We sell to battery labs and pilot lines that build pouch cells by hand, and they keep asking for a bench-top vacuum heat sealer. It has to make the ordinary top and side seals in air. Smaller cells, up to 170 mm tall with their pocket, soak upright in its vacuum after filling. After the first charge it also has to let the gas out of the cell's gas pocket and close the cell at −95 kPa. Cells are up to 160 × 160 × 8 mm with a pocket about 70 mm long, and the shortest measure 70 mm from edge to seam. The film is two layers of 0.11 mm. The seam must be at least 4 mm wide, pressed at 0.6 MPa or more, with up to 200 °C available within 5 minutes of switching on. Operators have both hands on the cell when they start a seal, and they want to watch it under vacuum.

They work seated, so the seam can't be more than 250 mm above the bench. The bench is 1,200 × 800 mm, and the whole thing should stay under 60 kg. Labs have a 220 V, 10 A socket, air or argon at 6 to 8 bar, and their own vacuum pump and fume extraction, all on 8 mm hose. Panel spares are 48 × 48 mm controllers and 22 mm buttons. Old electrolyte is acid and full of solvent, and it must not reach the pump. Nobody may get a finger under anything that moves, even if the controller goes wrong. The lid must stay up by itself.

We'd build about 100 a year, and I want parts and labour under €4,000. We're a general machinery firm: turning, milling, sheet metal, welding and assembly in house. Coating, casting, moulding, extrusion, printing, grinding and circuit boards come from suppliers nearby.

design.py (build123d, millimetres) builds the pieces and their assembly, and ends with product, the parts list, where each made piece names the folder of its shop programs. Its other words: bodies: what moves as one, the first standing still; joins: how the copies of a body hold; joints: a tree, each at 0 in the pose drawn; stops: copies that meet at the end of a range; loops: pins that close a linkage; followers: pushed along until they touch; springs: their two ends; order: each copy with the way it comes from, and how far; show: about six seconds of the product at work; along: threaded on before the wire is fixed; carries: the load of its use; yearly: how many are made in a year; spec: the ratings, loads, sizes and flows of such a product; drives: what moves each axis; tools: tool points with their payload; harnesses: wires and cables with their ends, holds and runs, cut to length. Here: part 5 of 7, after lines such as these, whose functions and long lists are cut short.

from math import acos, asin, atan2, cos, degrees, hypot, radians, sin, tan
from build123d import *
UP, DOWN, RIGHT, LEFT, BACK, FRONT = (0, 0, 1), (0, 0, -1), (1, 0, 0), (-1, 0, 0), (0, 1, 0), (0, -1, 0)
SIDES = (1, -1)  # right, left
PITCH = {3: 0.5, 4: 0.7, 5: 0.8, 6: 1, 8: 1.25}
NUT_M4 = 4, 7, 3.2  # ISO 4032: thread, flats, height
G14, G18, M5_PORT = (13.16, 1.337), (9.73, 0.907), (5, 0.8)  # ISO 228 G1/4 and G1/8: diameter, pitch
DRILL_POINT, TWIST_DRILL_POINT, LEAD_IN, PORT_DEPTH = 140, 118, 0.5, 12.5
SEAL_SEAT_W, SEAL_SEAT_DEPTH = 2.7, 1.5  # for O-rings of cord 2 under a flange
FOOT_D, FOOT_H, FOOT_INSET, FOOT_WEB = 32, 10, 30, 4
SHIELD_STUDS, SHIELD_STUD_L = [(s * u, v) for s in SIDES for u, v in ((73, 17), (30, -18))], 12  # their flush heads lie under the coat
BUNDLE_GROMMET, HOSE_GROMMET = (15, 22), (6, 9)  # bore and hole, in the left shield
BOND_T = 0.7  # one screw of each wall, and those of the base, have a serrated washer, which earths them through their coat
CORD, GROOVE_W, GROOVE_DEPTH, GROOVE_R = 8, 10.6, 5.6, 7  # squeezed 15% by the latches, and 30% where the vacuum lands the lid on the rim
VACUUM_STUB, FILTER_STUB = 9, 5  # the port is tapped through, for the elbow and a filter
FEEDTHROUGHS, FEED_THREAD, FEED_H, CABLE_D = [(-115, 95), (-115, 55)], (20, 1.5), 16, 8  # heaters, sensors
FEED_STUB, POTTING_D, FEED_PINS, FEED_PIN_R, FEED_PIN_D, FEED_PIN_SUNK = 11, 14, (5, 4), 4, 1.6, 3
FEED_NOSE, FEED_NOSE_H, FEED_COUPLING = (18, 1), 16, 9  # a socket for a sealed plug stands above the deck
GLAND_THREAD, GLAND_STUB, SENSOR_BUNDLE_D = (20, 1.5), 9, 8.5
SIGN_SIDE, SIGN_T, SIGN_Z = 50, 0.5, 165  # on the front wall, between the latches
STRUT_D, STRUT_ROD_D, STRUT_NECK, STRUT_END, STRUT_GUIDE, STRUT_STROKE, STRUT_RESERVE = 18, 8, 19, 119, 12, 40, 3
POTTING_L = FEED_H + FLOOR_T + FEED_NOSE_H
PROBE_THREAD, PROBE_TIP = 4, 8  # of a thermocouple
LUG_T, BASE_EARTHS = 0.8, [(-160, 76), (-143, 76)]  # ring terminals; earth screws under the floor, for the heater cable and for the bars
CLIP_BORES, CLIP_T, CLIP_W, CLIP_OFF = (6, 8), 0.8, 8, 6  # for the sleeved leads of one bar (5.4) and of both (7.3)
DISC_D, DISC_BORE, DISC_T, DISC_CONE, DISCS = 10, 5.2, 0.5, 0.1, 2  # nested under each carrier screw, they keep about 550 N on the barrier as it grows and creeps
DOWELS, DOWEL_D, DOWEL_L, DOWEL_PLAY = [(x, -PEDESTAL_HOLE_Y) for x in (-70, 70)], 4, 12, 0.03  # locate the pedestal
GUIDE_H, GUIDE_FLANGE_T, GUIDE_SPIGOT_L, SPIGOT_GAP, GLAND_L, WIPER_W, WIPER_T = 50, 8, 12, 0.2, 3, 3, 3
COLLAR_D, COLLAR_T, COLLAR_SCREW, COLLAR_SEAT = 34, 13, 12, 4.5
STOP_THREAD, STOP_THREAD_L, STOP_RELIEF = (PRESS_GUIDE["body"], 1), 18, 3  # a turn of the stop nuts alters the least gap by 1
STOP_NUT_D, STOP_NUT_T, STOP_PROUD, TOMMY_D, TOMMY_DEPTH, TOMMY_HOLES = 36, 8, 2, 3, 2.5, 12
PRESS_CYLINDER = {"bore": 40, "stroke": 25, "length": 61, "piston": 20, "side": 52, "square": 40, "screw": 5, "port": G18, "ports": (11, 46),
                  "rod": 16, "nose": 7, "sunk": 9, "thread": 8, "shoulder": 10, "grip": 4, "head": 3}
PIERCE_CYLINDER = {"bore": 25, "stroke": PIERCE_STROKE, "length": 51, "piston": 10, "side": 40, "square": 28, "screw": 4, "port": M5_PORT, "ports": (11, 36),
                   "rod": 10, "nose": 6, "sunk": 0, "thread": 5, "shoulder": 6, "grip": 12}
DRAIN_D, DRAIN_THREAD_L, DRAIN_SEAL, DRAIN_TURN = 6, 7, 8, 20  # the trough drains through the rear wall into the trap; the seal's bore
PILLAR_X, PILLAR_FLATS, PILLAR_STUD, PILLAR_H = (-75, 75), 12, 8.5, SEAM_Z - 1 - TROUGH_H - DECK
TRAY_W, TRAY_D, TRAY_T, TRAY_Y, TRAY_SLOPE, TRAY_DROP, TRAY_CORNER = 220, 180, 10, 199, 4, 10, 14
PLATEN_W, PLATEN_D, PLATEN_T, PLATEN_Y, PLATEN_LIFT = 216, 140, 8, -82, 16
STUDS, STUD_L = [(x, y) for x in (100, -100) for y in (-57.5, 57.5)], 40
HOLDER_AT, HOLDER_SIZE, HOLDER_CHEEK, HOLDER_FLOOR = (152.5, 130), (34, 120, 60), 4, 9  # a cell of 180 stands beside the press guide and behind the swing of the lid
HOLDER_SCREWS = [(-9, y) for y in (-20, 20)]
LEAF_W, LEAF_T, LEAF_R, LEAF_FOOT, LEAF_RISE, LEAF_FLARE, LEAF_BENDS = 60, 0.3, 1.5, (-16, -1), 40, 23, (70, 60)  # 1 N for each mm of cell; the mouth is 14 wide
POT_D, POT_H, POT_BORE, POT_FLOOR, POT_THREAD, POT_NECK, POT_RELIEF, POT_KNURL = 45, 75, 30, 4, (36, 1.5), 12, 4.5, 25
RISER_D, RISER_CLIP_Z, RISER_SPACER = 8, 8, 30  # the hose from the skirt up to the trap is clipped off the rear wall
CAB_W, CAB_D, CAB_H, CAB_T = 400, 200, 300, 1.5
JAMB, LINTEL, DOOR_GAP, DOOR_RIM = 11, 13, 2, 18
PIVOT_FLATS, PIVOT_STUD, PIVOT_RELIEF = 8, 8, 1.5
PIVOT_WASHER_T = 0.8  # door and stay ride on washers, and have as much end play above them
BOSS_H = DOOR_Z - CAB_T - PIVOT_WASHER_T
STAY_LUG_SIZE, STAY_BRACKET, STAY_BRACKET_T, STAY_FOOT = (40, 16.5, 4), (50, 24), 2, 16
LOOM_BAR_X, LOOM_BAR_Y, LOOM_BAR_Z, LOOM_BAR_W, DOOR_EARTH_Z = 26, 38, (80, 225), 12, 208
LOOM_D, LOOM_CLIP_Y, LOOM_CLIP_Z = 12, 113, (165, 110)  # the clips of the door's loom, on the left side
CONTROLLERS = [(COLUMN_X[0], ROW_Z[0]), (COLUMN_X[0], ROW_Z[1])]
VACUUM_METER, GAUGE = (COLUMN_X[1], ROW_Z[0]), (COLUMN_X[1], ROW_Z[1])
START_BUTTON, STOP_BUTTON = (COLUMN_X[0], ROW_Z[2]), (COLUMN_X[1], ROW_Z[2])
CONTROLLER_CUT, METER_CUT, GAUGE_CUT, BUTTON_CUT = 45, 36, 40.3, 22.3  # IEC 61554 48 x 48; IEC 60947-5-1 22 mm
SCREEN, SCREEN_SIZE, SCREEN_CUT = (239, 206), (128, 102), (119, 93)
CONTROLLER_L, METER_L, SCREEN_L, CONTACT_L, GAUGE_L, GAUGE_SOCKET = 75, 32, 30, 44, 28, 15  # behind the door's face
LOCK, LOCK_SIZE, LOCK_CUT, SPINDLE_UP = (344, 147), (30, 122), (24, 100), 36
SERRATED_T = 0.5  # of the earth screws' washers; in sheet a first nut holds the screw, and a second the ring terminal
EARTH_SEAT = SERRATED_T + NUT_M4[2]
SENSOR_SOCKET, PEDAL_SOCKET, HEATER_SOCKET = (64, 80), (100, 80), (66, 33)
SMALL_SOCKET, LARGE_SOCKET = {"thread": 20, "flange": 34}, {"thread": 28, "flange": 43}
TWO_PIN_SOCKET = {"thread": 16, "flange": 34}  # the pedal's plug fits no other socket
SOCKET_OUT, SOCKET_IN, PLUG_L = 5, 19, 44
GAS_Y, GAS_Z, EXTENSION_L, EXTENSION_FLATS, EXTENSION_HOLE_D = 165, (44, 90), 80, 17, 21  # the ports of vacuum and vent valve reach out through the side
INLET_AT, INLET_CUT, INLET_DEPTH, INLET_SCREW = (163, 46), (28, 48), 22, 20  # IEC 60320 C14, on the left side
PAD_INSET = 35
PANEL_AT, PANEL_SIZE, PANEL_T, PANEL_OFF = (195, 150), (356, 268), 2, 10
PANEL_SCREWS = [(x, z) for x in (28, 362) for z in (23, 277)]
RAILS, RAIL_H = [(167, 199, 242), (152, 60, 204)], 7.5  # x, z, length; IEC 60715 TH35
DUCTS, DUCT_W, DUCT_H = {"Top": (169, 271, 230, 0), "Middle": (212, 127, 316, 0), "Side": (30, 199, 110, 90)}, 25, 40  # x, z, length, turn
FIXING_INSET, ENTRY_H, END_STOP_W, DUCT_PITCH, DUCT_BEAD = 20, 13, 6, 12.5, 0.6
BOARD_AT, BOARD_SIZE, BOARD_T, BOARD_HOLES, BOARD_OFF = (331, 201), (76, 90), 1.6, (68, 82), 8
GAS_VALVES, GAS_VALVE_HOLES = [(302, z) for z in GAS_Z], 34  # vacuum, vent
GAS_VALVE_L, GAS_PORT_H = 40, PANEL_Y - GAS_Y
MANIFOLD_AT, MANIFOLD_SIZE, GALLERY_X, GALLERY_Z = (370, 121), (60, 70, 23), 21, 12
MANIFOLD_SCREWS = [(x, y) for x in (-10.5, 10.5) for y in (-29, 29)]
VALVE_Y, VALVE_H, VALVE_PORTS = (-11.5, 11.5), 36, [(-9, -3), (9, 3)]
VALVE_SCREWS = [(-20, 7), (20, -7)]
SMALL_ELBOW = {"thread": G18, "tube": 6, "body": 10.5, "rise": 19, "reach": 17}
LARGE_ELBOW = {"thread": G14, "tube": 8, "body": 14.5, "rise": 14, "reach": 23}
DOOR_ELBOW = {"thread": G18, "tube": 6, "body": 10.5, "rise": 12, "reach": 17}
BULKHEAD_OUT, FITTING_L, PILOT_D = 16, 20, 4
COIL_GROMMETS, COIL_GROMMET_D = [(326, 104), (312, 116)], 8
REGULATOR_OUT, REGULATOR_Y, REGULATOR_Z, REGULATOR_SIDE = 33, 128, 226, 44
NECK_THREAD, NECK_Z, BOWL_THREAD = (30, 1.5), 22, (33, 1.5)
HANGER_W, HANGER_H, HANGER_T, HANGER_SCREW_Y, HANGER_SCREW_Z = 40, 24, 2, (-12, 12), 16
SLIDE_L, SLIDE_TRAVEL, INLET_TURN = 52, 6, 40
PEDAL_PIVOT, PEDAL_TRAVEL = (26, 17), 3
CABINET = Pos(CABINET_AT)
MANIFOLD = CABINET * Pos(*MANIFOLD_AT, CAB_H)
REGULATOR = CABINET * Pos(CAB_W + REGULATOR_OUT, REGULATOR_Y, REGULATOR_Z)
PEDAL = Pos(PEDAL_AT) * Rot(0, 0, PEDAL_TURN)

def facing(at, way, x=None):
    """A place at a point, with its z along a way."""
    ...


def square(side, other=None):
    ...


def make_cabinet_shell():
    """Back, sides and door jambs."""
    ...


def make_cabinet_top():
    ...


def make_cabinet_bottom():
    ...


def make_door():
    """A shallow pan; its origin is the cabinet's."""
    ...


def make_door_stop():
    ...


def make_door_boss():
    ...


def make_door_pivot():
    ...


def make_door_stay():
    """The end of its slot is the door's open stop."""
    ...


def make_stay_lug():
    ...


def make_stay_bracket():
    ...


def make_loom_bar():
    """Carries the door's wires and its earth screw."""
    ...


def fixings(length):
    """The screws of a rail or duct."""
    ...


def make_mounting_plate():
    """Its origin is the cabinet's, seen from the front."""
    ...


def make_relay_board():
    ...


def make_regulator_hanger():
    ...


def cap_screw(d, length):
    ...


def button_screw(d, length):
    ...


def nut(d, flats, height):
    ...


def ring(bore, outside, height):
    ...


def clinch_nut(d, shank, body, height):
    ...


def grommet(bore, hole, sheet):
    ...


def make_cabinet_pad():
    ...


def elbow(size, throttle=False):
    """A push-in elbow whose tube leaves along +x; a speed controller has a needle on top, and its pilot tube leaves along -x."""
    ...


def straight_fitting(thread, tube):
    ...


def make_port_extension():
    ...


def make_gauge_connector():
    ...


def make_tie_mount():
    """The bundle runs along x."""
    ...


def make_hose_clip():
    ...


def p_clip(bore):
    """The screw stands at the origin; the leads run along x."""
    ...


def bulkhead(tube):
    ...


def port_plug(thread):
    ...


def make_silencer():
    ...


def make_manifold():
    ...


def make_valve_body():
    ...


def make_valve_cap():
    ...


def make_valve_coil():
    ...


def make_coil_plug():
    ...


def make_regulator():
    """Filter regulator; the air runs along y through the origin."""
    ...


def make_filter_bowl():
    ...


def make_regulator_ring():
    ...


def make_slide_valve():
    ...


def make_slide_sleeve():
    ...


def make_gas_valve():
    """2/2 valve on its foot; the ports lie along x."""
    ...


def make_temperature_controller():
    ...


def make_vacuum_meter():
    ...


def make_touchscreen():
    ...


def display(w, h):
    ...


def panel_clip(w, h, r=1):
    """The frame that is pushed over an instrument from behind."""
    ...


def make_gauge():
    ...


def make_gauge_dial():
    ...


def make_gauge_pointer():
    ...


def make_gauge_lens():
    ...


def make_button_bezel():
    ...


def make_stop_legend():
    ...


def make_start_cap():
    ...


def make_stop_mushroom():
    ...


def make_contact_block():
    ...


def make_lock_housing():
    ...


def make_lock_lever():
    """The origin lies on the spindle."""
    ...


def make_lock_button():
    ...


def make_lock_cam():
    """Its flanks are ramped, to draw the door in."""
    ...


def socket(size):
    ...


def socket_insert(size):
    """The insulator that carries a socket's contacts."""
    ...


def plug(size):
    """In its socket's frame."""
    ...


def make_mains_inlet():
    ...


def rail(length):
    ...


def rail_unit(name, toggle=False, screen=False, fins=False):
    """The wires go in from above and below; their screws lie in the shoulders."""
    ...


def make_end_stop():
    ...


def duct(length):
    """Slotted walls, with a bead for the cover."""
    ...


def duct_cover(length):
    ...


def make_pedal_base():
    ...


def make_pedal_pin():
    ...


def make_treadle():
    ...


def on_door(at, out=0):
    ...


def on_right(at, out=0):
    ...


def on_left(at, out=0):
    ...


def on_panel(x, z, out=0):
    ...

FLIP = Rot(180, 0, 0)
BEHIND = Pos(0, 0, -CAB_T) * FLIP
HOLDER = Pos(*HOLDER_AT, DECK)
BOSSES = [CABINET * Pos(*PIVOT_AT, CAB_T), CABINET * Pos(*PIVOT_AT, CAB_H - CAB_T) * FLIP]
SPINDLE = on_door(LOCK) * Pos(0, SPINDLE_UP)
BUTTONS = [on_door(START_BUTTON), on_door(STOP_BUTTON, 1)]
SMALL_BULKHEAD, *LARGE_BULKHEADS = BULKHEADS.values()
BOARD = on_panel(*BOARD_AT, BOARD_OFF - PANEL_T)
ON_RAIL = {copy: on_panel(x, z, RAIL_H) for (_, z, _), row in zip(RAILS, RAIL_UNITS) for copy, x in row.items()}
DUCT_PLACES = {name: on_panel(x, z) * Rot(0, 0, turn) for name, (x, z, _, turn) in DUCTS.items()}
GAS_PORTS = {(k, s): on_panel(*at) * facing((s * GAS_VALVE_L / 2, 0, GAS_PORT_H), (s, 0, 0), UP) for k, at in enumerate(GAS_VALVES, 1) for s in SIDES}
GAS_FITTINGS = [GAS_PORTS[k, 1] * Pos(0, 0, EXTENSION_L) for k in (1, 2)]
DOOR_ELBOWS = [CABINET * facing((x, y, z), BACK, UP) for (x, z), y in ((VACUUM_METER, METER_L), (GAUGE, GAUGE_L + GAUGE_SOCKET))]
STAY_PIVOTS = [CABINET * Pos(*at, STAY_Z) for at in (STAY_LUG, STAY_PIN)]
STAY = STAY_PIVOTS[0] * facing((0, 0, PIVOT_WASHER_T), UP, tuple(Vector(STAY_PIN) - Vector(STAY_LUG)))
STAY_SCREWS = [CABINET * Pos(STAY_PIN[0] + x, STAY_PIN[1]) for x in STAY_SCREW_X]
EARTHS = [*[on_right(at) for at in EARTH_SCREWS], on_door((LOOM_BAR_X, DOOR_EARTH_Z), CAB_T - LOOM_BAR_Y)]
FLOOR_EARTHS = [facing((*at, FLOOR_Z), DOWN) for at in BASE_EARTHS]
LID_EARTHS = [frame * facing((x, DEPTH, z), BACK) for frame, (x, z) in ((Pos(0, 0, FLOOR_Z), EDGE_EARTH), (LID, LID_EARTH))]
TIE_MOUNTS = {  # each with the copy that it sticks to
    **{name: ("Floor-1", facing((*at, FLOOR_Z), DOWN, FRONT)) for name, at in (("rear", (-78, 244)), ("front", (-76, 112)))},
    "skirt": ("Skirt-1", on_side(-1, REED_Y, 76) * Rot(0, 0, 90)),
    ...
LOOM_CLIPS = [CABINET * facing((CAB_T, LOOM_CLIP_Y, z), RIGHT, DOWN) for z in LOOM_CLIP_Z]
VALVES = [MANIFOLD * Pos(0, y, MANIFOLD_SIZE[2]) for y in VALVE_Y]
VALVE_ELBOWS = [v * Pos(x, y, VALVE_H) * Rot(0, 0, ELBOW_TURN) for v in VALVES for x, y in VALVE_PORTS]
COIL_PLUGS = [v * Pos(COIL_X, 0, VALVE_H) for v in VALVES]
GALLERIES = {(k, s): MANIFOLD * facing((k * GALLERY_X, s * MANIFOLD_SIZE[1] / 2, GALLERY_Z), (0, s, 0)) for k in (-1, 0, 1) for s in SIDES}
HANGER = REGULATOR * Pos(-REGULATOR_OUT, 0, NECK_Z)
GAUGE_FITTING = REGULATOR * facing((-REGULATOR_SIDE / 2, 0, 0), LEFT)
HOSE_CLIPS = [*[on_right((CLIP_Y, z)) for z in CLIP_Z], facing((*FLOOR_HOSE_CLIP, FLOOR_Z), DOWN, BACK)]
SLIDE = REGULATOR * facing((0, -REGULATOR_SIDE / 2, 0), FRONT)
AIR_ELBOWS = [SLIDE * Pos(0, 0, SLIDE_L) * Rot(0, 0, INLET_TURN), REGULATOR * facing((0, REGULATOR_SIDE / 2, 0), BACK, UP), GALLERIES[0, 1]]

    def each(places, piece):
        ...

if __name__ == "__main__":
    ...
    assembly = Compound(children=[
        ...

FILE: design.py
        *each([HOLDER * Pos(*at, HOLDER_FLOOR + LEAF_T) for at in HOLDER_SCREWS], button_screw(4, 16)),  # Holder screw

        CABINET * make_cabinet_shell(),  # Cabinet shell-1
        CABINET * make_cabinet_bottom(),  # Cabinet bottom-1
        CABINET * Pos(0, 0, CAB_H) * make_cabinet_top(),  # Cabinet top-1
        *each([CABINET * Pos(CAB_W / 2 + x, CAB_D / 2 + y) for x, y in square(CAB_W - 2 * PAD_INSET, CAB_D - 2 * PAD_INSET)], make_cabinet_pad()),  # Cabinet pad
        CABINET * Pos(CAB_W - CAB_T, DOOR_RIM, CAB_H / 2) * make_door_stop(),  # Door stop-1
        *each(BOSSES, make_door_boss()),  # Door boss

        *each([b * Pos(0, 0, BOSS_H) for b in BOSSES] + STAY_PIVOTS, make_door_pivot()),  # Door pivot
        *each([BOSSES[0] * Pos(0, 0, BOSS_H), *STAY_PIVOTS], ring(6.4, 12, PIVOT_WASHER_T)),  # Pivot washer
        CABINET * make_door(),  # Door-1
        CABINET * Pos(LOOM_BAR_X, 0) * make_loom_bar(),  # Loom bar-1
        STAY_PIVOTS[0] * make_stay_lug(),  # Stay lug-1
        STAY_PIVOTS[1] * make_stay_bracket(),  # Stay bracket-1
        *each([p * FLIP for p in STAY_SCREWS], button_screw(4, 10)),  # Stay screw
        *each([p * Pos(0, 0, CAB_T + STAY_BRACKET_T) for p in STAY_SCREWS] + [STAY_PIVOTS[1] * Pos(0, 0, -STAY_BRACKET_T) * FLIP], nut(*NUT_M4)),  # Stay nut
        STAY * make_door_stay(),  # Door stay-1
        *each([on_door(at) for at in CONTROLLERS], make_temperature_controller()),  # Temperature controller
        *each([on_door(at) * Pos(0, 7, 4) for at in CONTROLLERS], display(42, 28)),  # Controller display
        *each([on_door(at, -CAB_T) for at in CONTROLLERS], panel_clip(CONTROLLER_CUT, CONTROLLER_CUT)),  # Controller clip
        on_door(VACUUM_METER) * make_vacuum_meter(),  # Vacuum meter-1
        on_door(VACUUM_METER) * Pos(0, 3, 6) * display(22, 20),  # Meter display-1
        on_door(VACUUM_METER, -CAB_T) * panel_clip(METER_CUT, METER_CUT),  # Meter clip-1
        on_door(SCREEN) * make_touchscreen(),  # Touchscreen-1
        on_door(SCREEN, 5) * display(96, 56),  # Touch glass-1
        on_door(SCREEN, -CAB_T) * panel_clip(*SCREEN_CUT),  # Screen clip-1
        on_door(GAUGE) * make_gauge(),  # Gauge-1
        on_door(GAUGE) * make_gauge_dial(),  # Gauge dial-1
        on_door(GAUGE, 1) * Rot(0, 0, 225) * make_gauge_pointer(),  # Gauge pointer-1
        on_door(GAUGE, 4) * make_gauge_lens(),  # Gauge lens-1
        on_door(GAUGE) * BEHIND * ring(40, 47, 8),  # Gauge clip-1
        on_door(GAUGE, -GAUGE_L) * FLIP * make_gauge_connector(),  # Gauge connector-1
        *each(DOOR_ELBOWS, elbow(DOOR_ELBOW)),  # Door elbow
        BUTTONS[0] * make_button_bezel(),  # Start bezel-1
        BUTTONS[0] * make_start_cap(),  # Start button-1
        on_door(STOP_BUTTON) * make_stop_legend(),  # Stop legend-1
        BUTTONS[1] * make_button_bezel(),  # Stop bezel-1
        BUTTONS[1] * make_stop_mushroom(),  # Stop button-1
        *each([on_door(at, -CAB_T) for at in (START_BUTTON, STOP_BUTTON)], make_contact_block()),  # Contact block
        on_door(LOCK) * make_lock_housing(),  # Lock housing-1
        on_door(LOCK, -CAB_T) * panel_clip(*LOCK_CUT),  # Lock clip-1
        SPINDLE * make_lock_lever(),  # Lock lever-1
        SPINDLE * Pos(0, -65, 10.1) * make_lock_button(),  # Lock button-1
        SPINDLE * Pos(0, 0, -DOOR_RIM - CAB_T) * make_lock_cam(),  # Lock cam-1
        SPINDLE * Pos(0, 0, -DOOR_RIM - CAB_T - 2.5) * FLIP * button_screw(5, 8),  # Cam screw-1
        *each(EARTHS, button_screw(4, 12)),  # Earth screw
        *each([e * BEHIND for e in EARTHS] + [e * Pos(0, 0, LUG_T) for e in FLOOR_EARTHS + LID_EARTHS], ring(4.3, 8, SERRATED_T)),  # Earth washer
        *each([e * BEHIND * Pos(0, 0, z) for z, places in ((SERRATED_T, EARTHS), (EARTH_SEAT + LUG_T, EARTHS[1:])) for e in places], nut(*NUT_M4)),  # Earth nut
        on_right(SENSOR_SOCKET) * socket(SMALL_SOCKET),  # Small socket-1
        on_right(SENSOR_SOCKET) * socket_insert(SMALL_SOCKET),  # Small insert-1
        on_right(SENSOR_SOCKET) * BEHIND * nut(SMALL_SOCKET["thread"], 24, 3),  # Small socket nut-1
        on_right(SENSOR_SOCKET) * plug(SMALL_SOCKET),  # Small plug-1
        on_right(PEDAL_SOCKET) * socket(TWO_PIN_SOCKET),  # Pedal socket-1
        on_right(PEDAL_SOCKET) * socket_insert(TWO_PIN_SOCKET),  # Pedal insert-1
        on_right(PEDAL_SOCKET) * BEHIND * nut(TWO_PIN_SOCKET["thread"], 19, 3),  # Pedal socket nut-1
        on_right(PEDAL_SOCKET) * plug(TWO_PIN_SOCKET),  # Pedal plug-1
        on_right(HEATER_SOCKET) * socket(LARGE_SOCKET),  # Large socket-1
        on_right(HEATER_SOCKET) * socket_insert(LARGE_SOCKET),  # Large insert-1
        on_right(HEATER_SOCKET) * BEHIND * nut(LARGE_SOCKET["thread"], 33, 3),  # Large socket nut-1
        on_right(HEATER_SOCKET) * plug(LARGE_SOCKET),  # Large plug-1
        SMALL_BULKHEAD * bulkhead(6),  # Small bulkhead-1
        SMALL_BULKHEAD * BEHIND * nut(14, 17, 4),  # Small bulkhead nut-1
        *each(LARGE_BULKHEADS, bulkhead(8)),  # Large bulkhead
        *each([b * BEHIND for b in LARGE_BULKHEADS], nut(16, 19, 4)),  # Large bulkhead nut
        on_left(INLET_AT) * make_mains_inlet(),  # Mains inlet-1
        *each([on_left(INLET_AT) * Pos(s * INLET_SCREW, 0, 3) for s in SIDES], button_screw(4, 10)),  # Inlet screw
        *each([on_left(INLET_AT) * Pos(s * INLET_SCREW, 0) * BEHIND for s in SIDES], nut(*NUT_M4)),  # Inlet nut
        *each(LOOM_CLIPS, p_clip(LOOM_D)),  # Loom clip
        *each([c * BEHIND for c in LOOM_CLIPS], button_screw(4, 10)),  # Loom screw
        *each([c * Pos(0, 0, CLIP_T) for c in LOOM_CLIPS], nut(*NUT_M4)),  # Loom nut
        *each([CABINET * facing((x, CAB_D, z), FRONT) for x, z in PANEL_SCREWS], ring(4, 7.1, PANEL_OFF)),  # Plate standoff
        on_panel(0, 0) * make_mounting_plate(),  # Mounting plate-1
        *each([on_panel(*at) for at in PANEL_SCREWS], button_screw(4, 8)),  # Plate screw
        on_panel(*RAILS[0][:2]) * rail(RAILS[0][2]),  # Upper rail-1
        on_panel(*RAILS[1][:2]) * rail(RAILS[1][2]),  # Lower rail-1
        *each([on_panel(x + u, z, 1) for x, z, length in RAILS for u in fixings(length)], button_screw(4, 6)),  # Rail screw
        *each([on_panel(x + s * (length - END_STOP_W - 1) / 2, z, RAIL_H) for x, z, length in RAILS for s in SIDES], make_end_stop()),  # End stop
        DUCT_PLACES["Top"] * duct(DUCTS["Top"][2]),  # Top duct-1
        DUCT_PLACES["Top"] * duct_cover(DUCTS["Top"][2]),  # Top duct cover-1
        DUCT_PLACES["Middle"] * duct(DUCTS["Middle"][2]),  # Middle duct-1
        DUCT_PLACES["Middle"] * duct_cover(DUCTS["Middle"][2]),  # Middle duct cover-1
        DUCT_PLACES["Side"] * duct(DUCTS["Side"][2]),  # Side duct-1
        DUCT_PLACES["Side"] * duct_cover(DUCTS["Side"][2]),  # Side duct cover-1
        *each([place * Pos(u, 0, 1.5) for name, place in DUCT_PLACES.items() for u in fixings(DUCTS[name][2])], button_screw(4, 6)),  # Duct screw
        ON_RAIL["Breaker-1"] * rail_unit("Breaker", toggle=True),  # Breaker-1
        ON_RAIL["Control breaker-1"] * rail_unit("Control breaker", toggle=True),  # Control breaker-1
        ON_RAIL["Contactor-1"] * rail_unit("Contactor"),  # Contactor-1
        ON_RAIL["Power supply-1"] * rail_unit("Power supply"),  # Power supply-1
        ON_RAIL["PLC-1"] * rail_unit("PLC", screen=True),  # PLC-1
        *each([ON_RAIL[f"Solid state relay-{k}"] for k in (1, 2)], rail_unit("Solid state relay", fins=True)),  # Solid state relay
        ON_RAIL["Earth block-1"] * rail_unit("Earth block"),  # Earth block-1
        ON_RAIL["Neutral block-1"] * rail_unit("Neutral block"),  # Neutral block-1
        *each([ON_RAIL[f"Supply block-{k}"] for k in (1, 2)], rail_unit("Supply block")),  # Supply block
        ON_RAIL["Fuse block-1"] * rail_unit("Fuse block"),  # Fuse block-1
        ON_RAIL["Safety relay-1"] * rail_unit("Safety relay"),  # Safety relay-1
        *each([BOARD * Pos(x, y, -BOARD_OFF) for x, y in square(*BOARD_HOLES)], ring(3, 4.2, BOARD_OFF)),  # Board standoff
        BOARD * make_relay_board(),  # Relay board-1
        *each([BOARD * Pos(x, y, BOARD_T) for x, y in square(*BOARD_HOLES)], button_screw(3, 6)),  # Board screw
        on_panel(*GAS_VALVES[0]) * make_gas_valve(),  # Gas valve-1
        on_panel(*GAS_VALVES[1]) * make_gas_valve(),  # Vent valve-1
        *each([on_panel(x, z + s * GAS_VALVE_HOLES / 2, 2) for x, z in GAS_VALVES for s in SIDES], button_screw(4, 6)),  # Gas valve screw
        *each([GAS_PORTS[k, 1] for k in (1, 2)], make_port_extension()),  # Port extension
        GAS_FITTINGS[0] * straight_fitting(G14, 8),  # Vacuum fitting-1
        GAS_PORTS[1, -1] * elbow(LARGE_ELBOW),  # Pump elbow-1
        GAS_PORTS[2, -1] * elbow(LARGE_ELBOW),  # Vent elbow-1
        GAS_FITTINGS[1] * straight_fitting(G14, 6),  # Vent fitting-1

        MANIFOLD * make_manifold(),  # Manifold-1
        *each([MANIFOLD * Pos(x, y, MANIFOLD_SIZE[2]) for x, y in MANIFOLD_SCREWS], cap_screw(4, 30)),  # Manifold screw
        *each([MANIFOLD * Pos(x, y) * BEHIND for x, y in MANIFOLD_SCREWS], clinch_nut(4, 5.4, 7.9, 2)),  # Manifold nut
        *each([GALLERIES[1, -1], GALLERIES[-1, -1]], make_silencer()),  # Silencer
        *each([GALLERIES[0, -1], GALLERIES[1, 1], GALLERIES[-1, 1]], port_plug(G14)),  # Manifold plug
        *each(VALVES, make_valve_body()),  # Valve body
        *each(VALVES, make_valve_cap()),  # Valve cap
        *each(VALVES, make_valve_coil()),  # Valve coil
        *each(COIL_PLUGS, make_coil_plug()),  # Coil plug
        *each([v * Pos(x, y, VALVE_H) for v in VALVES for x, y in VALVE_SCREWS], cap_screw(3, 40)),  # Valve screw
        *each(VALVE_ELBOWS, elbow(SMALL_ELBOW)),  # Valve elbow
        *each([CABINET * Pos(*at, CAB_H) for at in COIL_GROMMETS], grommet(4, COIL_GROMMET_D, CAB_T)),  # Coil grommet
        HANGER * make_regulator_hanger(),  # Regulator hanger-1
        *each([HANGER * facing((HANGER_T, y, HANGER_SCREW_Z), RIGHT) for y in HANGER_SCREW_Y], button_screw(4, 8)),  # Hanger screw
        *each([HANGER * facing((0, y, HANGER_SCREW_Z), RIGHT) * BEHIND for y in HANGER_SCREW_Y], clinch_nut(4, 5.4, 7.9, 2)),  # Hanger nut
        REGULATOR * make_regulator(),  # Regulator-1
        REGULATOR * Pos(0, 0, -14) * make_filter_bowl(),  # Filter bowl-1
        REGULATOR * Pos(0, 0, NECK_Z + HANGER_T) * make_regulator_ring(),  # Regulator ring-1
        REGULATOR * facing((REGULATOR_SIDE / 2, 0, 0), RIGHT) * port_plug(G18),  # Regulator plug-1
        GAUGE_FITTING * straight_fitting(G18, 6),  # Gauge fitting-1
        SLIDE * make_slide_valve(),  # Slide valve-1
        SLIDE * make_slide_sleeve(),  # Slide sleeve-1
        *each(AIR_ELBOWS, elbow(LARGE_ELBOW)),  # Air elbow
        *each(HOSE_CLIPS, make_hose_clip()),  # Hose clip
        *each([place for _, place in TIE_MOUNTS.values()], make_tie_mount()),  # Tie mount

        PEDAL * make_pedal_base(),  # Pedal base-1
        PEDAL * facing((0, *PEDAL_PIVOT), RIGHT) * make_pedal_pin(),  # Pedal pin-1
        PEDAL * make_treadle(),  # Treadle-1
    ])


# ---------------------------------------------------------------- Product

ALUMINIUM, SHEET, STAINLESS = "aluminium 6061-T6", "steel DC01", "stainless steel 304"
ANODISED, POWDER, BRIGHT = "black anodised", "black paint", "stainless steel"


def made(material, finish, *names, **more):
    return {name: {"folder": name.lower().replace(" ", "_"), "material": material, "finish": finish, **more} for name in names}


def standard(size, *names, finish=BRIGHT):
    return {name: {"bought": size, "finish": finish} for name in names}


def bought(name, material, finish, grams, *threads):
    return {"bought": name, "material": material, "finish": finish, "grams": grams, **({"threads": list(threads)} if threads else {})}


def thread(male, size, at, way, length):
    d, pitch = size if isinstance(size, tuple) else (size, PITCH[size])
    return {"male": male, "d": d, "pitch": pitch, "from": list(at), "to": [a + w * length for a, w in zip(at, way)]}


def stub(size, length):
    return thread(True, size, (0, 0, 0), DOWN, length)


def port(size, at, way, length):
    return thread(False, size, at, way, length)


def cylinder_pieces(name, size, grams):
    unit = f"compact pneumatic cylinder {size['bore']} x {size['stroke']}, double acting, with magnet, 10 bar"
    ports = [port(size["port"], (0, -size["side"] / 2, -z), BACK, 5.5) for z in size["ports"]]
    nose = port(size["thread"], (0, 0, -size["length"] - size["nose"]), UP, size["thread"] + 6)
    return {f"{name} cylinder": bought(unit, ALUMINIUM, "aluminium", grams[0], *ports), f"{name} piston": bought(unit, "steel", "chrome", grams[1], nose)}


GAS_SPRING = f"gas spring 150 N, 18/8, stroke {STRUT_STROKE}, with ball joints M8"
LATCH = "toggle latch with U-bolt and safety catch, 1600 N"
CONTROLLER = "PID temperature controller 48 x 48, 220 V 5 W, type K input, SSR and alarm outputs"
METER = "digital vacuum switch -101 kPa, 24 V 1 W, with panel adapter"
TOUCHSCREEN = "touchscreen 4.3 inch, 24 V 5 W"
DIAL_GAUGE = "panel pressure gauge 40, 0 to 10 bar, G1/8"
START = "push button switch 22 mm, green, 1 NO, 250 V 5 A"
STOP = "emergency stop switch 22 mm, twist release, 2 NC, 250 V 5 A"
DOOR_LOCK = "cabinet handle lock with cam"
AIR_VALVE = "solenoid valve 5/2, spring return, without manual override, 24 V 3 W, with plug"
FILTER_REGULATOR = "filter regulator G1/4, 0.5 to 9 bar"
SLIDE_VALVE = "hand slide valve 3/2, G1/4"
FOOT_SWITCH = "foot switch, spring return, 250 V 10 A"
SIGNAL_SOCKET, POWER_SOCKET = "round panel socket 20, 12 pins, 5 A", "round panel socket 28, 5 pins, 250 V 15 A"
SWITCH_SOCKET = "round panel socket 16, 2 pins, 5 A"
FEEDTHROUGH = "potted vacuum feedthrough M20x1.5 with O-ring and socket M18x1, 4 poles and earth, 250 V 10 A"
SIGNAL_FEEDTHROUGH = "potted vacuum feedthrough M20x1.5 with O-ring and socket M18x1, 4 poles for type K"
SMALL_THREAD, LARGE_THREAD, TWO_PIN_THREAD = (SMALL_SOCKET["thread"], 1), (LARGE_SOCKET["thread"], 1.5), (TWO_PIN_SOCKET["thread"], 1)
FEED_THREADS = stub(FEED_THREAD, FEED_STUB), thread(True, FEED_NOSE, (0, 0, FEED_H - POTTING_L), UP, FEED_COUPLING + 3)

pieces = {
    **made(ALUMINIUM, ANODISED, "Floor", "Right wall", "Left wall", "Front wall", "Rear wall", "Lid right", "Lid left", "Lid front", "Lid rear", "Lid top",
           "Hinge fork", "Hinge lug", "Strut block", "Beam", "Pedestal", "Piercer beam", "Piercer guide", "Stripper", "Tray cheek", "Pressure plate"),
    **made(ALUMINIUM, ANODISED, "Press guide", threads=[thread(True, STOP_THREAD, (0, 0, GUIDE_H), DOWN, STOP_THREAD_L)]),
    **made("stainless steel 303", BRIGHT, "Stop nut", threads=[port(STOP_THREAD, (0, 0, 0), UP, STOP_NUT_T)]),
    **made(ALUMINIUM, "anodised aluminium", "Window frame", "Cell fence"),
    **made(ALUMINIUM, ANODISED, "Trap head", threads=[port(POT_THREAD, (0, 0, SEAL_SEAT_DEPTH), UP, POT_NECK + 1)]),
    **made(STAINLESS, BRIGHT, "Trap pot", threads=[thread(True, POT_THREAD, (0, 0, POT_RELIEF), UP, POT_NECK - POT_RELIEF)]),
    **made(SHEET, POWDER, "Skirt", "Skirt back", "Corner plate", "Foot plate", "Cabinet shell", "Cabinet top", "Cabinet bottom", "Door", "Door stop",
           "Loom bar", "Stay lug", "Base plate"),
    **made(SHEET, "zinc steel", "Regulator hanger", "Door stay", "Stay bracket"),
    **made("galvanised steel DX51D", "zinc steel", "Mounting plate"),
    **made("mild steel S235", POWDER, "Door boss", threads=[port(4, (0, 0, 0), UP, BOSS_H)]),
    **made("mild steel S235", "zinc steel", "Press yoke", "Piercer yoke"),
    **made("hardened shaft steel", "chrome", "Press rod", "Piercer rod"),
    **made("stainless steel 303", BRIGHT, "Hinge pin"),
    **made("stainless steel 303", BRIGHT, "Door pivot", threads=[thread(True, 4, (0, 0, -PIVOT_RELIEF), DOWN, PIVOT_STUD - PIVOT_RELIEF)]),
    **made("stainless steel 303", BRIGHT, "Trough pillar", threads=[thread(True, 6, (0, 0, -2), DOWN, PILLAR_STUD - 2)]),
    **made(STAINLESS, BRIGHT, "Bar carrier", "Needle strip", "Tray bracket", "Nut bar", "Dip tube", "Stripper spring"),
    **made("stainless spring steel 301", BRIGHT, "Holder spring", flexible=True),
    **made("stainless steel 420", BRIGHT, "Needle"),
    **made("brass C360", "brass", "Sealing bar", "Anvil bar"),
    **made("silicone", "#b4623c plastic", "Cushion"),
    **made("PEEK", "#8f8088 plastic", "Heat barrier"),
    **made("phenolic laminate", "black plastic", "Tray", threads=[port(4, (x, PLATEN_Y + y, 0), DOWN, TRAY_T) for x, y in STUDS]),
    **made("acetal (POM)", "black plastic", "Soak holder"),
    **made("PP", "black plastic", "Trough", threads=[port(G18, (0, 0, 0), UP, DRAIN_THREAD_L)]),  # bears the acid of old electrolyte
    **made("rubber EPDM", "black rubber", "Window gasket"),
    **made("PC", "clear", "Rear guard", "Slot shield", "Hose shield"),
    **made("FR4", "green plastic", "Relay board"),

    **standard("ISO4762 M6x16", "Wall screw", "Lid screw", "Top screw", finish="blackened steel"),
    **standard("ISO7380 M6x16", "Foot screw", finish="blackened steel"),
    **standard("ISO4762 M6x20", "Floor screw", finish="blackened steel"),
    **standard("ISO7380 M4x10", "Guard screw", finish="blackened steel"),
    **standard("ISO7089 M4", "Guard washer", "Shield washer", finish="blackened steel"),
    **standard("ISO4762 M8x20", "Large rod screw"),
    **standard("ISO4762 M6x12", "Carrying screw"),
    **standard("ISO4762 M6x10", "Base screw"),
    **standard("ISO4762 M5x60", "Press cylinder screw"),
    **standard("ISO4762 M5x50", "Trap screw"),
    **standard("ISO4762 M5x30", "Carrier screw"),
    **standard("ISO4762 M5x16", "Fork screw", "Lug screw", "Pedestal screw"),
    **standard("ISO4762 M5x12", "Bracket screw", "Collar screw"),
    **standard("ISO4762 M4x50", "Piercer cylinder screw"),
    **standard(f"ISO4017 M4x{STUD_L}", "Tray stud"),
    **standard("ISO4762 M4x40", "Riser screw"),
    **standard("ISO4762 M4x30", "Manifold screw", "Trough screw"),
    **standard("ISO4762 M4x16", "Block screw", "Guide screw", "Small rod screw", "Strip screw"),
    **standard("ISO4762 M4x12", "Window screw", "Bar screw"),
    **standard("ISO4762 M3x40", "Valve screw"),
    **standard("ISO7380 M5x8", "Cam screw"),
    **standard("ISO7380 M4x16", "Holder screw"),
    **standard("ISO7380 M4x12", "Earth screw", finish="blackened steel"),
    **standard("ISO7380 M4x10", "Inlet screw", "Stay screw", "Loom screw"),
    **standard("ISO7380 M4x8", "Latch screw", "Keeper screw", "Plate screw", "Hanger screw", "Clip screw", "Floor earth screw", "Lid earth screw"),
    **standard("ISO7380 M4x6", "Rail screw", "Duct screw", "Gas valve screw"),
    **standard("ISO7380 M3x12", "Sensor screw"),
    **standard("ISO7380 M3x8", "Terminal screw"),
    **standard("ISO7380 M3x6", "Board screw", "Cut-out screw", "Bar earth screw"),
    **standard("ISO10642 M5x10", "Handle screw"),
    **standard("ISO10642 M4x20", "Tray screw"),
    **standard("ISO10642 M3x16", "Fence screw"),
    **standard("ISO4026 M4x8", "Lock screw"),
    **standard("ISO4026 M4x5", "Needle screw"),
    **standard("ISO4026 M3x5", "Heater screw"),
    **standard(f"ISO2338 {DOWEL_D}x{DOWEL_L}", "Pedestal dowel"),
    **standard("ISO4032 M4", "Earth nut", "Inlet nut", "Stay nut", "Loom nut"),
    **standard("ISO10511 M4", "Shield nut"),
    **standard("DIN315 M4", "Wing nut"),
    **standard("DIN6799 6", "Hinge clip"),
    **standard("CLINCH M6", "Foot nut", finish="zinc steel"),
    **standard("CLINCH M4", "Manifold nut", "Hanger nut", "Guard nut", finish="zinc steel"),
    **standard(f"STUD M4x{SHIELD_STUD_L}", "Shield stud", finish=POWDER),
    **standard(f"STANDOFF M4x{PANEL_OFF}", "Plate standoff", finish="zinc steel"),
    **standard(f"STANDOFF M3x{BOARD_OFF}", "Board standoff", finish="zinc steel"),
    **standard("FOOT 20x3", "Cabinet pad", finish="black rubber"),
    **{name: {"bought": f"ORING {size}", "material": "rubber EPDM", "finish": "black rubber"}  # EPDM bears the electrolyte's carbonates
       for name, size in (("Trap seal", "36x2"), ("Drain seal", f"{DRAIN_SEAL}x2"), ("Large flange seal", "26x2"), ("Small flange seal", "16x2"),
                          ("Large rod seal", "15.5x2.5"), ("Small rod seal", "7.5x2"))},

    "Rim seal": bought(f"silicone O-ring cord {CORD}, 50 Shore A, vulcanised to a frame", "silicone", "#5fd0c0 plastic", 75),
    "Pane": bought("toughened glass 230 x 214 x 8", "glass", "clear", 985),
    "Foot": bought(f"rubber foot {FOOT_D} x {FOOT_H} with steel washer", "rubber", "black rubber", 11),
    "Guard grommet": bought("rubber grommet 8 for a hole of 12", "rubber", "black rubber", 1),
    **{name: bought(f"rubber grommet {bore} for a hole of {hole}", "rubber", "black rubber", grams)
       for name, (bore, hole), grams in (("Bundle grommet", BUNDLE_GROMMET, 2), ("Hose grommet", HOSE_GROMMET, 0.5))},
    "Cable gland": bought("cable gland M20x1.5, for 6 to 12", "PA6", "black plastic", 9, stub(GLAND_THREAD, GLAND_STUB)),
    "Sensor gland": bought("cable gland M20x1.5, with an insert for three cables", "PA6", "black plastic", 10, stub(GLAND_THREAD, GLAND_STUB)),
    "Gland nut": bought("lock nut M20x1.5", "PA6", "black plastic", 2, port(GLAND_THREAD, (0, 0, 0), UP, 5)),
    "Coil grommet": bought("rubber grommet 4 for a hole of 8", "rubber", "black rubber", 0.5),
    "Carrying handle": bought("cast stainless handle, holes 144", STAINLESS, BRIGHT, 200),
    "Hot surface sign": bought(f"self-adhesive hot surface sign ISO 7010 W017, side {SIGN_SIDE}", ALUMINIUM, "#dcc850 paint", 1.4),
    "Bow handle": bought("stainless bow handle on a plate 150", STAINLESS, BRIGHT, 170),
    "Thumb screw": bought("knurled thumb screw DIN 464 M5x12", STAINLESS, BRIGHT, 16, stub(5, 12)),
    "Hinge bush": bought("wrapped plain bush 8 x 10 x 8, PTFE lined", "bronze", "bronze", 2),
    "Hinge washer": bought("plain thrust washer 8 x 16 x 1", "acetal (POM)", "black plastic", 0.2),
    "Pivot washer": bought("plain thrust washer 6.4 x 12 x 0.8", "PA6", "black plastic", 0.1),
    "Small bush": bought("wrapped plain bush 8 x 10 x 12, PTFE lined", "bronze", "bronze", 3),
    "Large bush": bought("wrapped plain bush 16 x 18 x 15, PTFE lined", "bronze", "bronze", 6),
    "Small wiper": bought("rod wiper 8 x 14 x 3/4 in a steel case", "rubber EPDM", "black rubber", 1),
    "Large wiper": bought("rod wiper 16 x 22 x 3/4 in a steel case", "rubber EPDM", "black rubber", 2),
    "Stripper washer": bought("plain washer 6.4 x 12 x 1", STAINLESS, BRIGHT, 0.6),
    "Stop collar": bought("clamp collar 16 x 34 x 13", STAINLESS, BRIGHT, 65, port(5, (COLLAR_SCREW, 0.75, COLLAR_T / 2), BACK, 10)),
    "Ball stud": bought(GAS_SPRING, "steel", "zinc steel", 20, stub(8, 10)),
    "Strut rod": bought(GAS_SPRING, "steel", "chrome", 45),
    "Strut tube": bought(GAS_SPRING, "steel", POWDER, 80),
    "Strut socket": bought(GAS_SPRING, "steel", "chrome", 18),
    "Latch base": bought(LATCH, STAINLESS, BRIGHT, 30),
    "Latch lever": bought(LATCH, STAINLESS, BRIGHT, 25),
    "Latch grip": bought(LATCH, "PVC", "#d8384c plastic", 6),
    "Catch tip": bought(LATCH, "PVC", "#d8384c plastic", 0.5),
    "Latch bail": bought(LATCH, STAINLESS, BRIGHT, 23),
    "Keeper": bought("keeper for a toggle latch", STAINLESS, BRIGHT, 15),
    "Lid sensor": bought("coded magnetic safety switch, 2 NO, 24 V 0.1 A, on within 5 and off beyond 15, with M8 pigtail", "PBT", "black plastic", 8),
    "Sensor magnet": bought("coded actuating magnet in a case", "PBT", "black plastic", 8),
    "Heater": bought("cartridge heater 8 x 198, 220 V 800 W", STAINLESS, BRIGHT, 50),
    "Thermocouple": bought("screw-in thermocouple type K, M6, angled", STAINLESS, BRIGHT, 5, stub(6, PROBE_THREAD)),
    "Thermal cut-out": bought("ceramic thermal cut-out 220 C with hand reset and shrouded leads, 250 V 10 A", "steatite", "white plastic", 8),
    "Terminal block": bought("ceramic terminal block with cover, 3 poles of two clamps, 250 V 16 A, 250 C", "steatite", "white plastic", 20),
    "Feedthrough": bought(FEEDTHROUGH, "brass", "nickel", 52, *FEED_THREADS),
    "Potting": bought(FEEDTHROUGH, "cast epoxy", "black plastic", 9),
    "Feedthrough pin": bought(FEEDTHROUGH, "copper", "nickel", 0.8),
    "Power plug": bought("angled cable plug M18x1, IP67, 4 poles and earth, 250 V 10 A", "PA6 V0", "black plastic", 16, port(FEED_NOSE, (0, 0, 0), DOWN, FEED_COUPLING)),
    "Signal feedthrough": bought(SIGNAL_FEEDTHROUGH, "brass", "nickel", 52, *FEED_THREADS),
    "Signal potting": bought(SIGNAL_FEEDTHROUGH, "cast epoxy", "black plastic", 9),
    "Signal pin": bought(SIGNAL_FEEDTHROUGH, "copper", "nickel", 0.8),
    "Signal plug": bought("angled cable plug M18x1, IP67, 4 poles for type K", "PA6 V0", "black plastic", 16, port(FEED_NOSE, (0, 0, 0), DOWN, FEED_COUPLING)),
    "Disc spring": bought(f"disc spring DIN 2093 {DISC_D} x {DISC_BORE} x {DISC_T}, 0.75 high when free", "stainless spring steel 301", BRIGHT, 0.2),

    **cylinder_pieces("Press", PRESS_CYLINDER, (280, 110)),
    **cylinder_pieces("Piercer", PIERCE_CYLINDER, (160, 40)),
    "Press shoulder screw": bought("low head shoulder screw 10 x 4, M8", "steel", "blackened steel", 11, thread(True, 8, (0, 0, 0), UP, 12.5)),
    "Beam shoulder screw": bought("low head shoulder screw 10 x 12, M8", STAINLESS, BRIGHT, 16, thread(True, 8, (0, 0, 0), UP, 12.5)),
    "Piercer shoulder screw": bought("shoulder screw ISO 7379 6 x 12, M5", "steel", "blackened steel", 7, thread(True, 5, (0, 0, 0), UP, 9.5)),
    "Stripper screw": bought("shoulder screw ISO 7379 6 x 40, M5", STAINLESS, BRIGHT, 13, thread(True, 5, (0, 0, 0), UP, 9.5)),
    "Press throttle": bought("speed controller G1/8, push-in 6 with a branch 4", "PBT", "white plastic", 20, stub(G18, 5)),
    "Pilot check": bought("speed controller with pilot check valve G1/8, push-in 6, pilot 4", "PBT", "white plastic", 32, stub(G18, 5)),
    "Piercer throttle": bought("speed controller M5, push-in 6", "PBT", "white plastic", 10, stub(M5_PORT, 5)),
    "Vacuum elbow": bought("long brass elbow fitting G1/4, tube 8", "brass", "brass", 75, stub(G14, VACUUM_STUB)),
    "Floor elbow": bought("long push-in elbow fitting G1/8, tube 6", "PBT", "white plastic", 10, stub(G18, 5)),
    "Valve elbow": bought("push-in elbow fitting G1/8, tube 6", "PBT", "white plastic", 9, stub(G18, 5)),
    "Door elbow": bought("short push-in elbow fitting G1/8, tube 6", "PBT", "white plastic", 8, stub(G18, 5)),
    "Drain elbow": bought("polypropylene push-in elbow fitting G1/8, tube 8, EPDM seals", "PP", "white plastic", 6, stub(G18, 5)),
    **dict.fromkeys(("Air elbow", "Pump elbow", "Vent elbow"), bought("push-in elbow fitting G1/4, tube 8", "PBT", "white plastic", 17, stub(G14, 5))),
    **dict.fromkeys(("Trap fitting", "Vacuum fitting"), bought("push-in fitting G1/4, tube 8", "brass", "nickel", 16, stub(G14, 6))),
    "Port extension": bought(f"pipe extension G1/4 x {EXTENSION_L}, male and female", "brass", "nickel", 130, stub(G14, 9), port(G14, (0, 0, EXTENSION_L), DOWN, PORT_DEPTH)),
    "Gauge fitting": bought("push-in fitting G1/8, tube 6", "brass", "nickel", 9, stub(G18, 6)),
    "Gauge connector": bought("pipe socket G1/8, female both ends", "brass", "nickel", 10, port(G18, (0, 0, 0), UP, GAUGE_SOCKET)),
    "Vent fitting": bought("push-in fitting G1/4, tube 6", "brass", "nickel", 14, stub(G14, 6)),
    "Cylinder sensor": bought("reed switch for a cylinder groove, with clamp screw, 24 V 40 mA", "PBT", "black plastic", 3),
    "Tie mount": bought("self-adhesive cable tie mount 19", "PA6", "white plastic", 1),
    "Earth washer": bought("serrated lock washer DIN 6798 A 4.3", STAINLESS, BRIGHT, 0.1),
    "Bonding washer": bought(f"serrated safety washer 6.4 x 10 x {BOND_T}", STAINLESS, BRIGHT, 0.2),
    "Bar earth washer": bought("serrated lock washer DIN 6798 A 3.2", STAINLESS, BRIGHT, 0.1),
    **{name: bought(f"cable P-clip {bore}", STAINLESS, BRIGHT, 2) for name, bore in (("Loom clip", LOOM_D), ("Riser clip", RISER_D))},
    **{name + part: bought(f"cushioned cable P-clip {bore}, 250 C", *more) for name, bore in zip(("Lead clip", "Floor clip"), CLIP_BORES)
       for part, *more in (("", STAINLESS, BRIGHT, 2), (" liner", "silicone", "black rubber", 0.4))},
    "Riser spacer": bought(f"spacer sleeve 4.3 x 8 x {RISER_SPACER}", "brass", "nickel", 8),
    "Hose clip": bought("self-adhesive cable clip 16", "PA6", "black plastic", 2),
    "Small bulkhead": bought("push-in bulkhead fitting, tube 6", "brass", "nickel", 22, stub((14, 1), BULKHEAD_OUT)),
    "Large bulkhead": bought("push-in bulkhead fitting, tube 8", "brass", "nickel", 30, stub((16, 1), BULKHEAD_OUT)),
    "Small bulkhead nut": bought("lock nut M14x1", "brass", "nickel", 3, port((14, 1), (0, 0, 0), UP, 4)),

    "Large bulkhead nut": bought("lock nut M16x1", "brass", "nickel", 4, port((16, 1), (0, 0, 0), UP, 4)),
    "Silencer": bought("sintered silencer G1/4", "brass", "brass", 12, stub(G14, 7)),
    "Port filter": bought("sintered stainless filter G1/8", "stainless steel 316", BRIGHT, 10, stub(G18, FILTER_STUB)),
    "Vacuum filter": bought("sintered stainless filter G1/4", "stainless steel 316", BRIGHT, 18, stub(G14, FILTER_STUB)),
    "Manifold plug": bought("blanking plug G1/4", "brass", "nickel", 9, stub(G14, 6)),
    "Regulator plug": bought("blanking plug G1/8", "steel", "blackened steel", 5, stub(G18, 6)),
    "Manifold": bought("valve manifold, two stations, G1/4", ALUMINIUM, "aluminium", 210,
                       *[port(G14, (k * GALLERY_X, s * MANIFOLD_SIZE[1] / 2, GALLERY_Z), (0, -s, 0), PORT_DEPTH) for k, s in GALLERIES],
                       *[port(3, (x, y + v, MANIFOLD_SIZE[2]), DOWN, 5.5) for x, y in VALVE_SCREWS for v in VALVE_Y]),
    "Valve body": bought(AIR_VALVE, ALUMINIUM, "aluminium", 110, *[port(G18, (x, y, VALVE_H), DOWN, 8.5) for x, y in VALVE_PORTS]),
    "Valve cap": bought(AIR_VALVE, "PA6", "black plastic", 10),
    "Valve coil": bought(AIR_VALVE, "PA6", "black plastic", 85),
    "Coil plug": bought(AIR_VALVE, "PA6", "#3c3432 plastic", 18),
    "Regulator": bought(FILTER_REGULATOR, ALUMINIUM, POWDER, 190, thread(True, NECK_THREAD, (0, 0, NECK_Z), UP, 12), port(BOWL_THREAD, (0, 0, -14), UP, 6),
                        *[port(G14, (0, s * REGULATOR_SIDE / 2, 0), (0, -s, 0), PORT_DEPTH) for s in SIDES],
                        *[port(G18, (s * REGULATOR_SIDE / 2, 0, 0), (-s, 0, 0), 8.5) for s in SIDES]),
    "Filter bowl": bought(FILTER_REGULATOR, "PC", "#c8d2e0 plastic", 30, thread(True, BOWL_THREAD, (0, 0, 0), UP, 6)),
    "Regulator ring": bought("panel ring nut M30x1.5", "PA6", "#d8384c plastic", 4, port(NECK_THREAD, (0, 0, 0), UP, 9)),
    "Slide valve": bought(SLIDE_VALVE, "brass", "nickel", 70, stub(G14, 9), port(G14, (0, 0, SLIDE_L), DOWN, PORT_DEPTH)),
    "Slide sleeve": bought(SLIDE_VALVE, ALUMINIUM, "#1f74c0 paint", 25),
    **{name: bought(f"solenoid valve 2/2 for vacuum, normally {rest}, G1/4, 24 V 6 W", "brass", "dark grey plastic", 300,
                    *[port(G14, (s * GAS_VALVE_L / 2, 0, GAS_PORT_H), (-s, 0, 0), PORT_DEPTH) for s in SIDES])
       for name, rest in (("Gas valve", "closed"), ("Vent valve", "open"))},

    "Temperature controller": bought(CONTROLLER, "ABS V0", "#c4c4c2 plastic", 140),
    "Controller display": bought(CONTROLLER, "PC", "#54443c plastic", 2),
    "Controller clip": bought("panel clip for a 48 x 48 controller", "PA6", "white plastic", 6),
    "Vacuum meter": bought(METER, "ABS", "#dcdad0 plastic", 60, port(G18, (0, 0, -METER_L), UP, 8.5)),
    "Meter display": bought(METER, "PC", "#77787a plastic", 1),
    "Meter clip": bought("panel clip for a vacuum switch", "PA6", "white plastic", 5),
    "Touchscreen": bought(TOUCHSCREEN, "ABS", "#44464e plastic", 240),
    "Touch glass": bought(TOUCHSCREEN, "glass", "#46525f plastic", 10),
    "Screen clip": bought("panel clip for a touchscreen", "PA6", "black plastic", 15),
    "Gauge": bought(DIAL_GAUGE, "steel", "chrome", 70, thread(True, G18, (0, 0, -24), DOWN, 12)),
    "Gauge dial": bought(DIAL_GAUGE, ALUMINIUM, "white paint", 3),
    "Gauge pointer": bought(DIAL_GAUGE, ALUMINIUM, POWDER, 0.1),
    "Gauge lens": bought(DIAL_GAUGE, "acrylic", "clear", 1),
    "Gauge clip": bought("panel clip for a gauge 40", "steel", "zinc steel", 15),
    "Start bezel": bought(START, "zinc", "chrome", 25, stub((22, 1), 14)),
    "Start button": bought(START, "PC", "#22a05a plastic", 4),
    "Stop bezel": bought(STOP, "PA6", "black plastic", 10, stub((22, 1), 14)),
    "Stop button": bought(STOP, "PC", "#b8322c plastic", 18),
    "Stop legend": bought("emergency stop legend ring 57", "ABS", "#dcc850 plastic", 2),
    "Contact block": bought("contact block with holder for a 22 mm button", "PA6 V0", "black plastic", 35, port((22, 1), (0, 0, 0), DOWN, 14)),
    "Lock housing": bought(DOOR_LOCK, "zinc", "#c8c9cb paint", 150),
    "Lock lever": bought(DOOR_LOCK, "zinc", "#c8c9cb paint", 70, port(5, (0, 0, -DOOR_RIM - CAB_T - 2.5), UP, 10)),
    "Lock button": bought(DOOR_LOCK, "zinc", "#2a6494 paint", 2),
    "Lock cam": bought("lock cam 44", "steel", "zinc steel", 17),
    "Lock clip": bought("panel clip for a handle lock", "steel", "zinc steel", 25),
    "Small socket": bought(SIGNAL_SOCKET, "zinc", "nickel", 25, stub(SMALL_THREAD, 14), thread(True, SMALL_THREAD, (0, 0, 14), DOWN, 11)),
    "Large socket": bought(POWER_SOCKET, "zinc", "blackened steel", 45, stub(LARGE_THREAD, 14), thread(True, LARGE_THREAD, (0, 0, 14), DOWN, 11)),
    "Small insert": bought(SIGNAL_SOCKET, "bakelite", "black plastic", 8),
    "Large insert": bought(POWER_SOCKET, "bakelite", "black plastic", 18),
    "Small socket nut": bought("lock nut M20x1", "brass", "nickel", 4, port(SMALL_THREAD, (0, 0, 0), UP, 3)),
    "Large socket nut": bought("lock nut M28x1.5", "brass", "nickel", 8, port(LARGE_THREAD, (0, 0, 0), UP, 3)),
    "Small plug": bought("round cable plug 20, 12 pins, 5 A", "zinc", "nickel", 40, port(SMALL_THREAD, (0, 0, SOCKET_OUT), UP, 9)),
    "Large plug": bought("round cable plug 28, 5 pins, 250 V 15 A", "PA6 V0", "black plastic", 45, port(LARGE_THREAD, (0, 0, SOCKET_OUT), UP, 9)),
    "Pedal socket": bought(SWITCH_SOCKET, "zinc", "nickel", 22, stub(TWO_PIN_THREAD, 14), thread(True, TWO_PIN_THREAD, (0, 0, 14), DOWN, 11)),
    "Pedal insert": bought(SWITCH_SOCKET, "bakelite", "black plastic", 5),
    "Pedal socket nut": bought("lock nut M16x1", "brass", "nickel", 3, port(TWO_PIN_THREAD, (0, 0, 0), UP, 3)),
    "Pedal plug": bought("round cable plug 16, 2 pins, 5 A", "zinc", "nickel", 28, port(TWO_PIN_THREAD, (0, 0, SOCKET_OUT), UP, 9)),
    "Mains inlet": bought("mains inlet C14 with switch and fuse, 250 V 10 A", "PA6 V0", "black plastic", 35),
    **{f"{name} rail": bought(f"DIN rail 35 x 7.5, {length} long", "steel", "zinc steel", round(0.35 * length)) for name, (_, _, length) in zip(("Upper", "Lower"), RAILS)},
    "End stop": bought("rail end stop", "PA6 V0", "grey plastic", 4),
    **{f"{name} duct": bought(f"slotted wiring duct 25 x 40, {size[2]} long", "PVC", "grey plastic", round(0.18 * size[2])) for name, size in DUCTS.items()},
    **{f"{name} duct cover": bought(f"duct cover 25, {size[2]} long", "PVC", "grey plastic", round(0.06 * size[2])) for name, size in DUCTS.items()},
    "Breaker": bought("circuit breaker with residual current trip 30 mA, 2 poles, C10, 230 V", "PA6 V0", "white plastic", 220),
    "Control breaker": bought("circuit breaker, 1 pole, C3, 230 V", "PA6 V0", "white plastic", 110),
    "Contactor": bought("modular contactor, 4 poles, 25 A, coil 24 V 4 W", "PA6 V0", "white plastic", 230),
    "Power supply": bought("rail power supply 220 V to 24 V 60 W", "PC V0", "dark grey plastic", 190),
    "PLC": bought("programmable controller, 8 inputs, 4 transistor outputs, RS-485, 24 V 4 W", "ABS V0", "light grey plastic", 220),
    "Solid state relay": bought("solid state relay on a rail heat sink, 240 V 15 A, input 4 to 32 V", ALUMINIUM, "black plastic", 260),
    "Earth block": bought("rail earth terminal block, 5 x 2.5 mm2", "PA6 V0", "#8cb83c plastic", 40),
    "Neutral block": bought("rail terminal block, 4 x 2.5 mm2 bridged, 24 A", "PA6 V0", "#3a72b8 plastic", 25),
    "Supply block": bought("rail terminal block, 6 x 1.5 mm2 bridged, 17 A", "PA6 V0", "grey plastic", 25),
    "Fuse block": bought("rail fuse terminal with a fuse 5 x 20, 0.5 A", "PA6 V0", "black plastic", 18),
    "Safety relay": bought("safety relay for a guard, two channels with cross-short detection, self-starting, 2 NO 6 A, 24 V 2 W", "PA6 V0", "#dcc850 plastic", 160),
    "Pedal base": bought(FOOT_SWITCH, "steel", "#26272a paint", 130),
    "Pedal pin": bought(FOOT_SWITCH, "steel", "zinc steel", 4),
    "Treadle": bought(FOOT_SWITCH, "steel", "#26272a paint", 90),
}
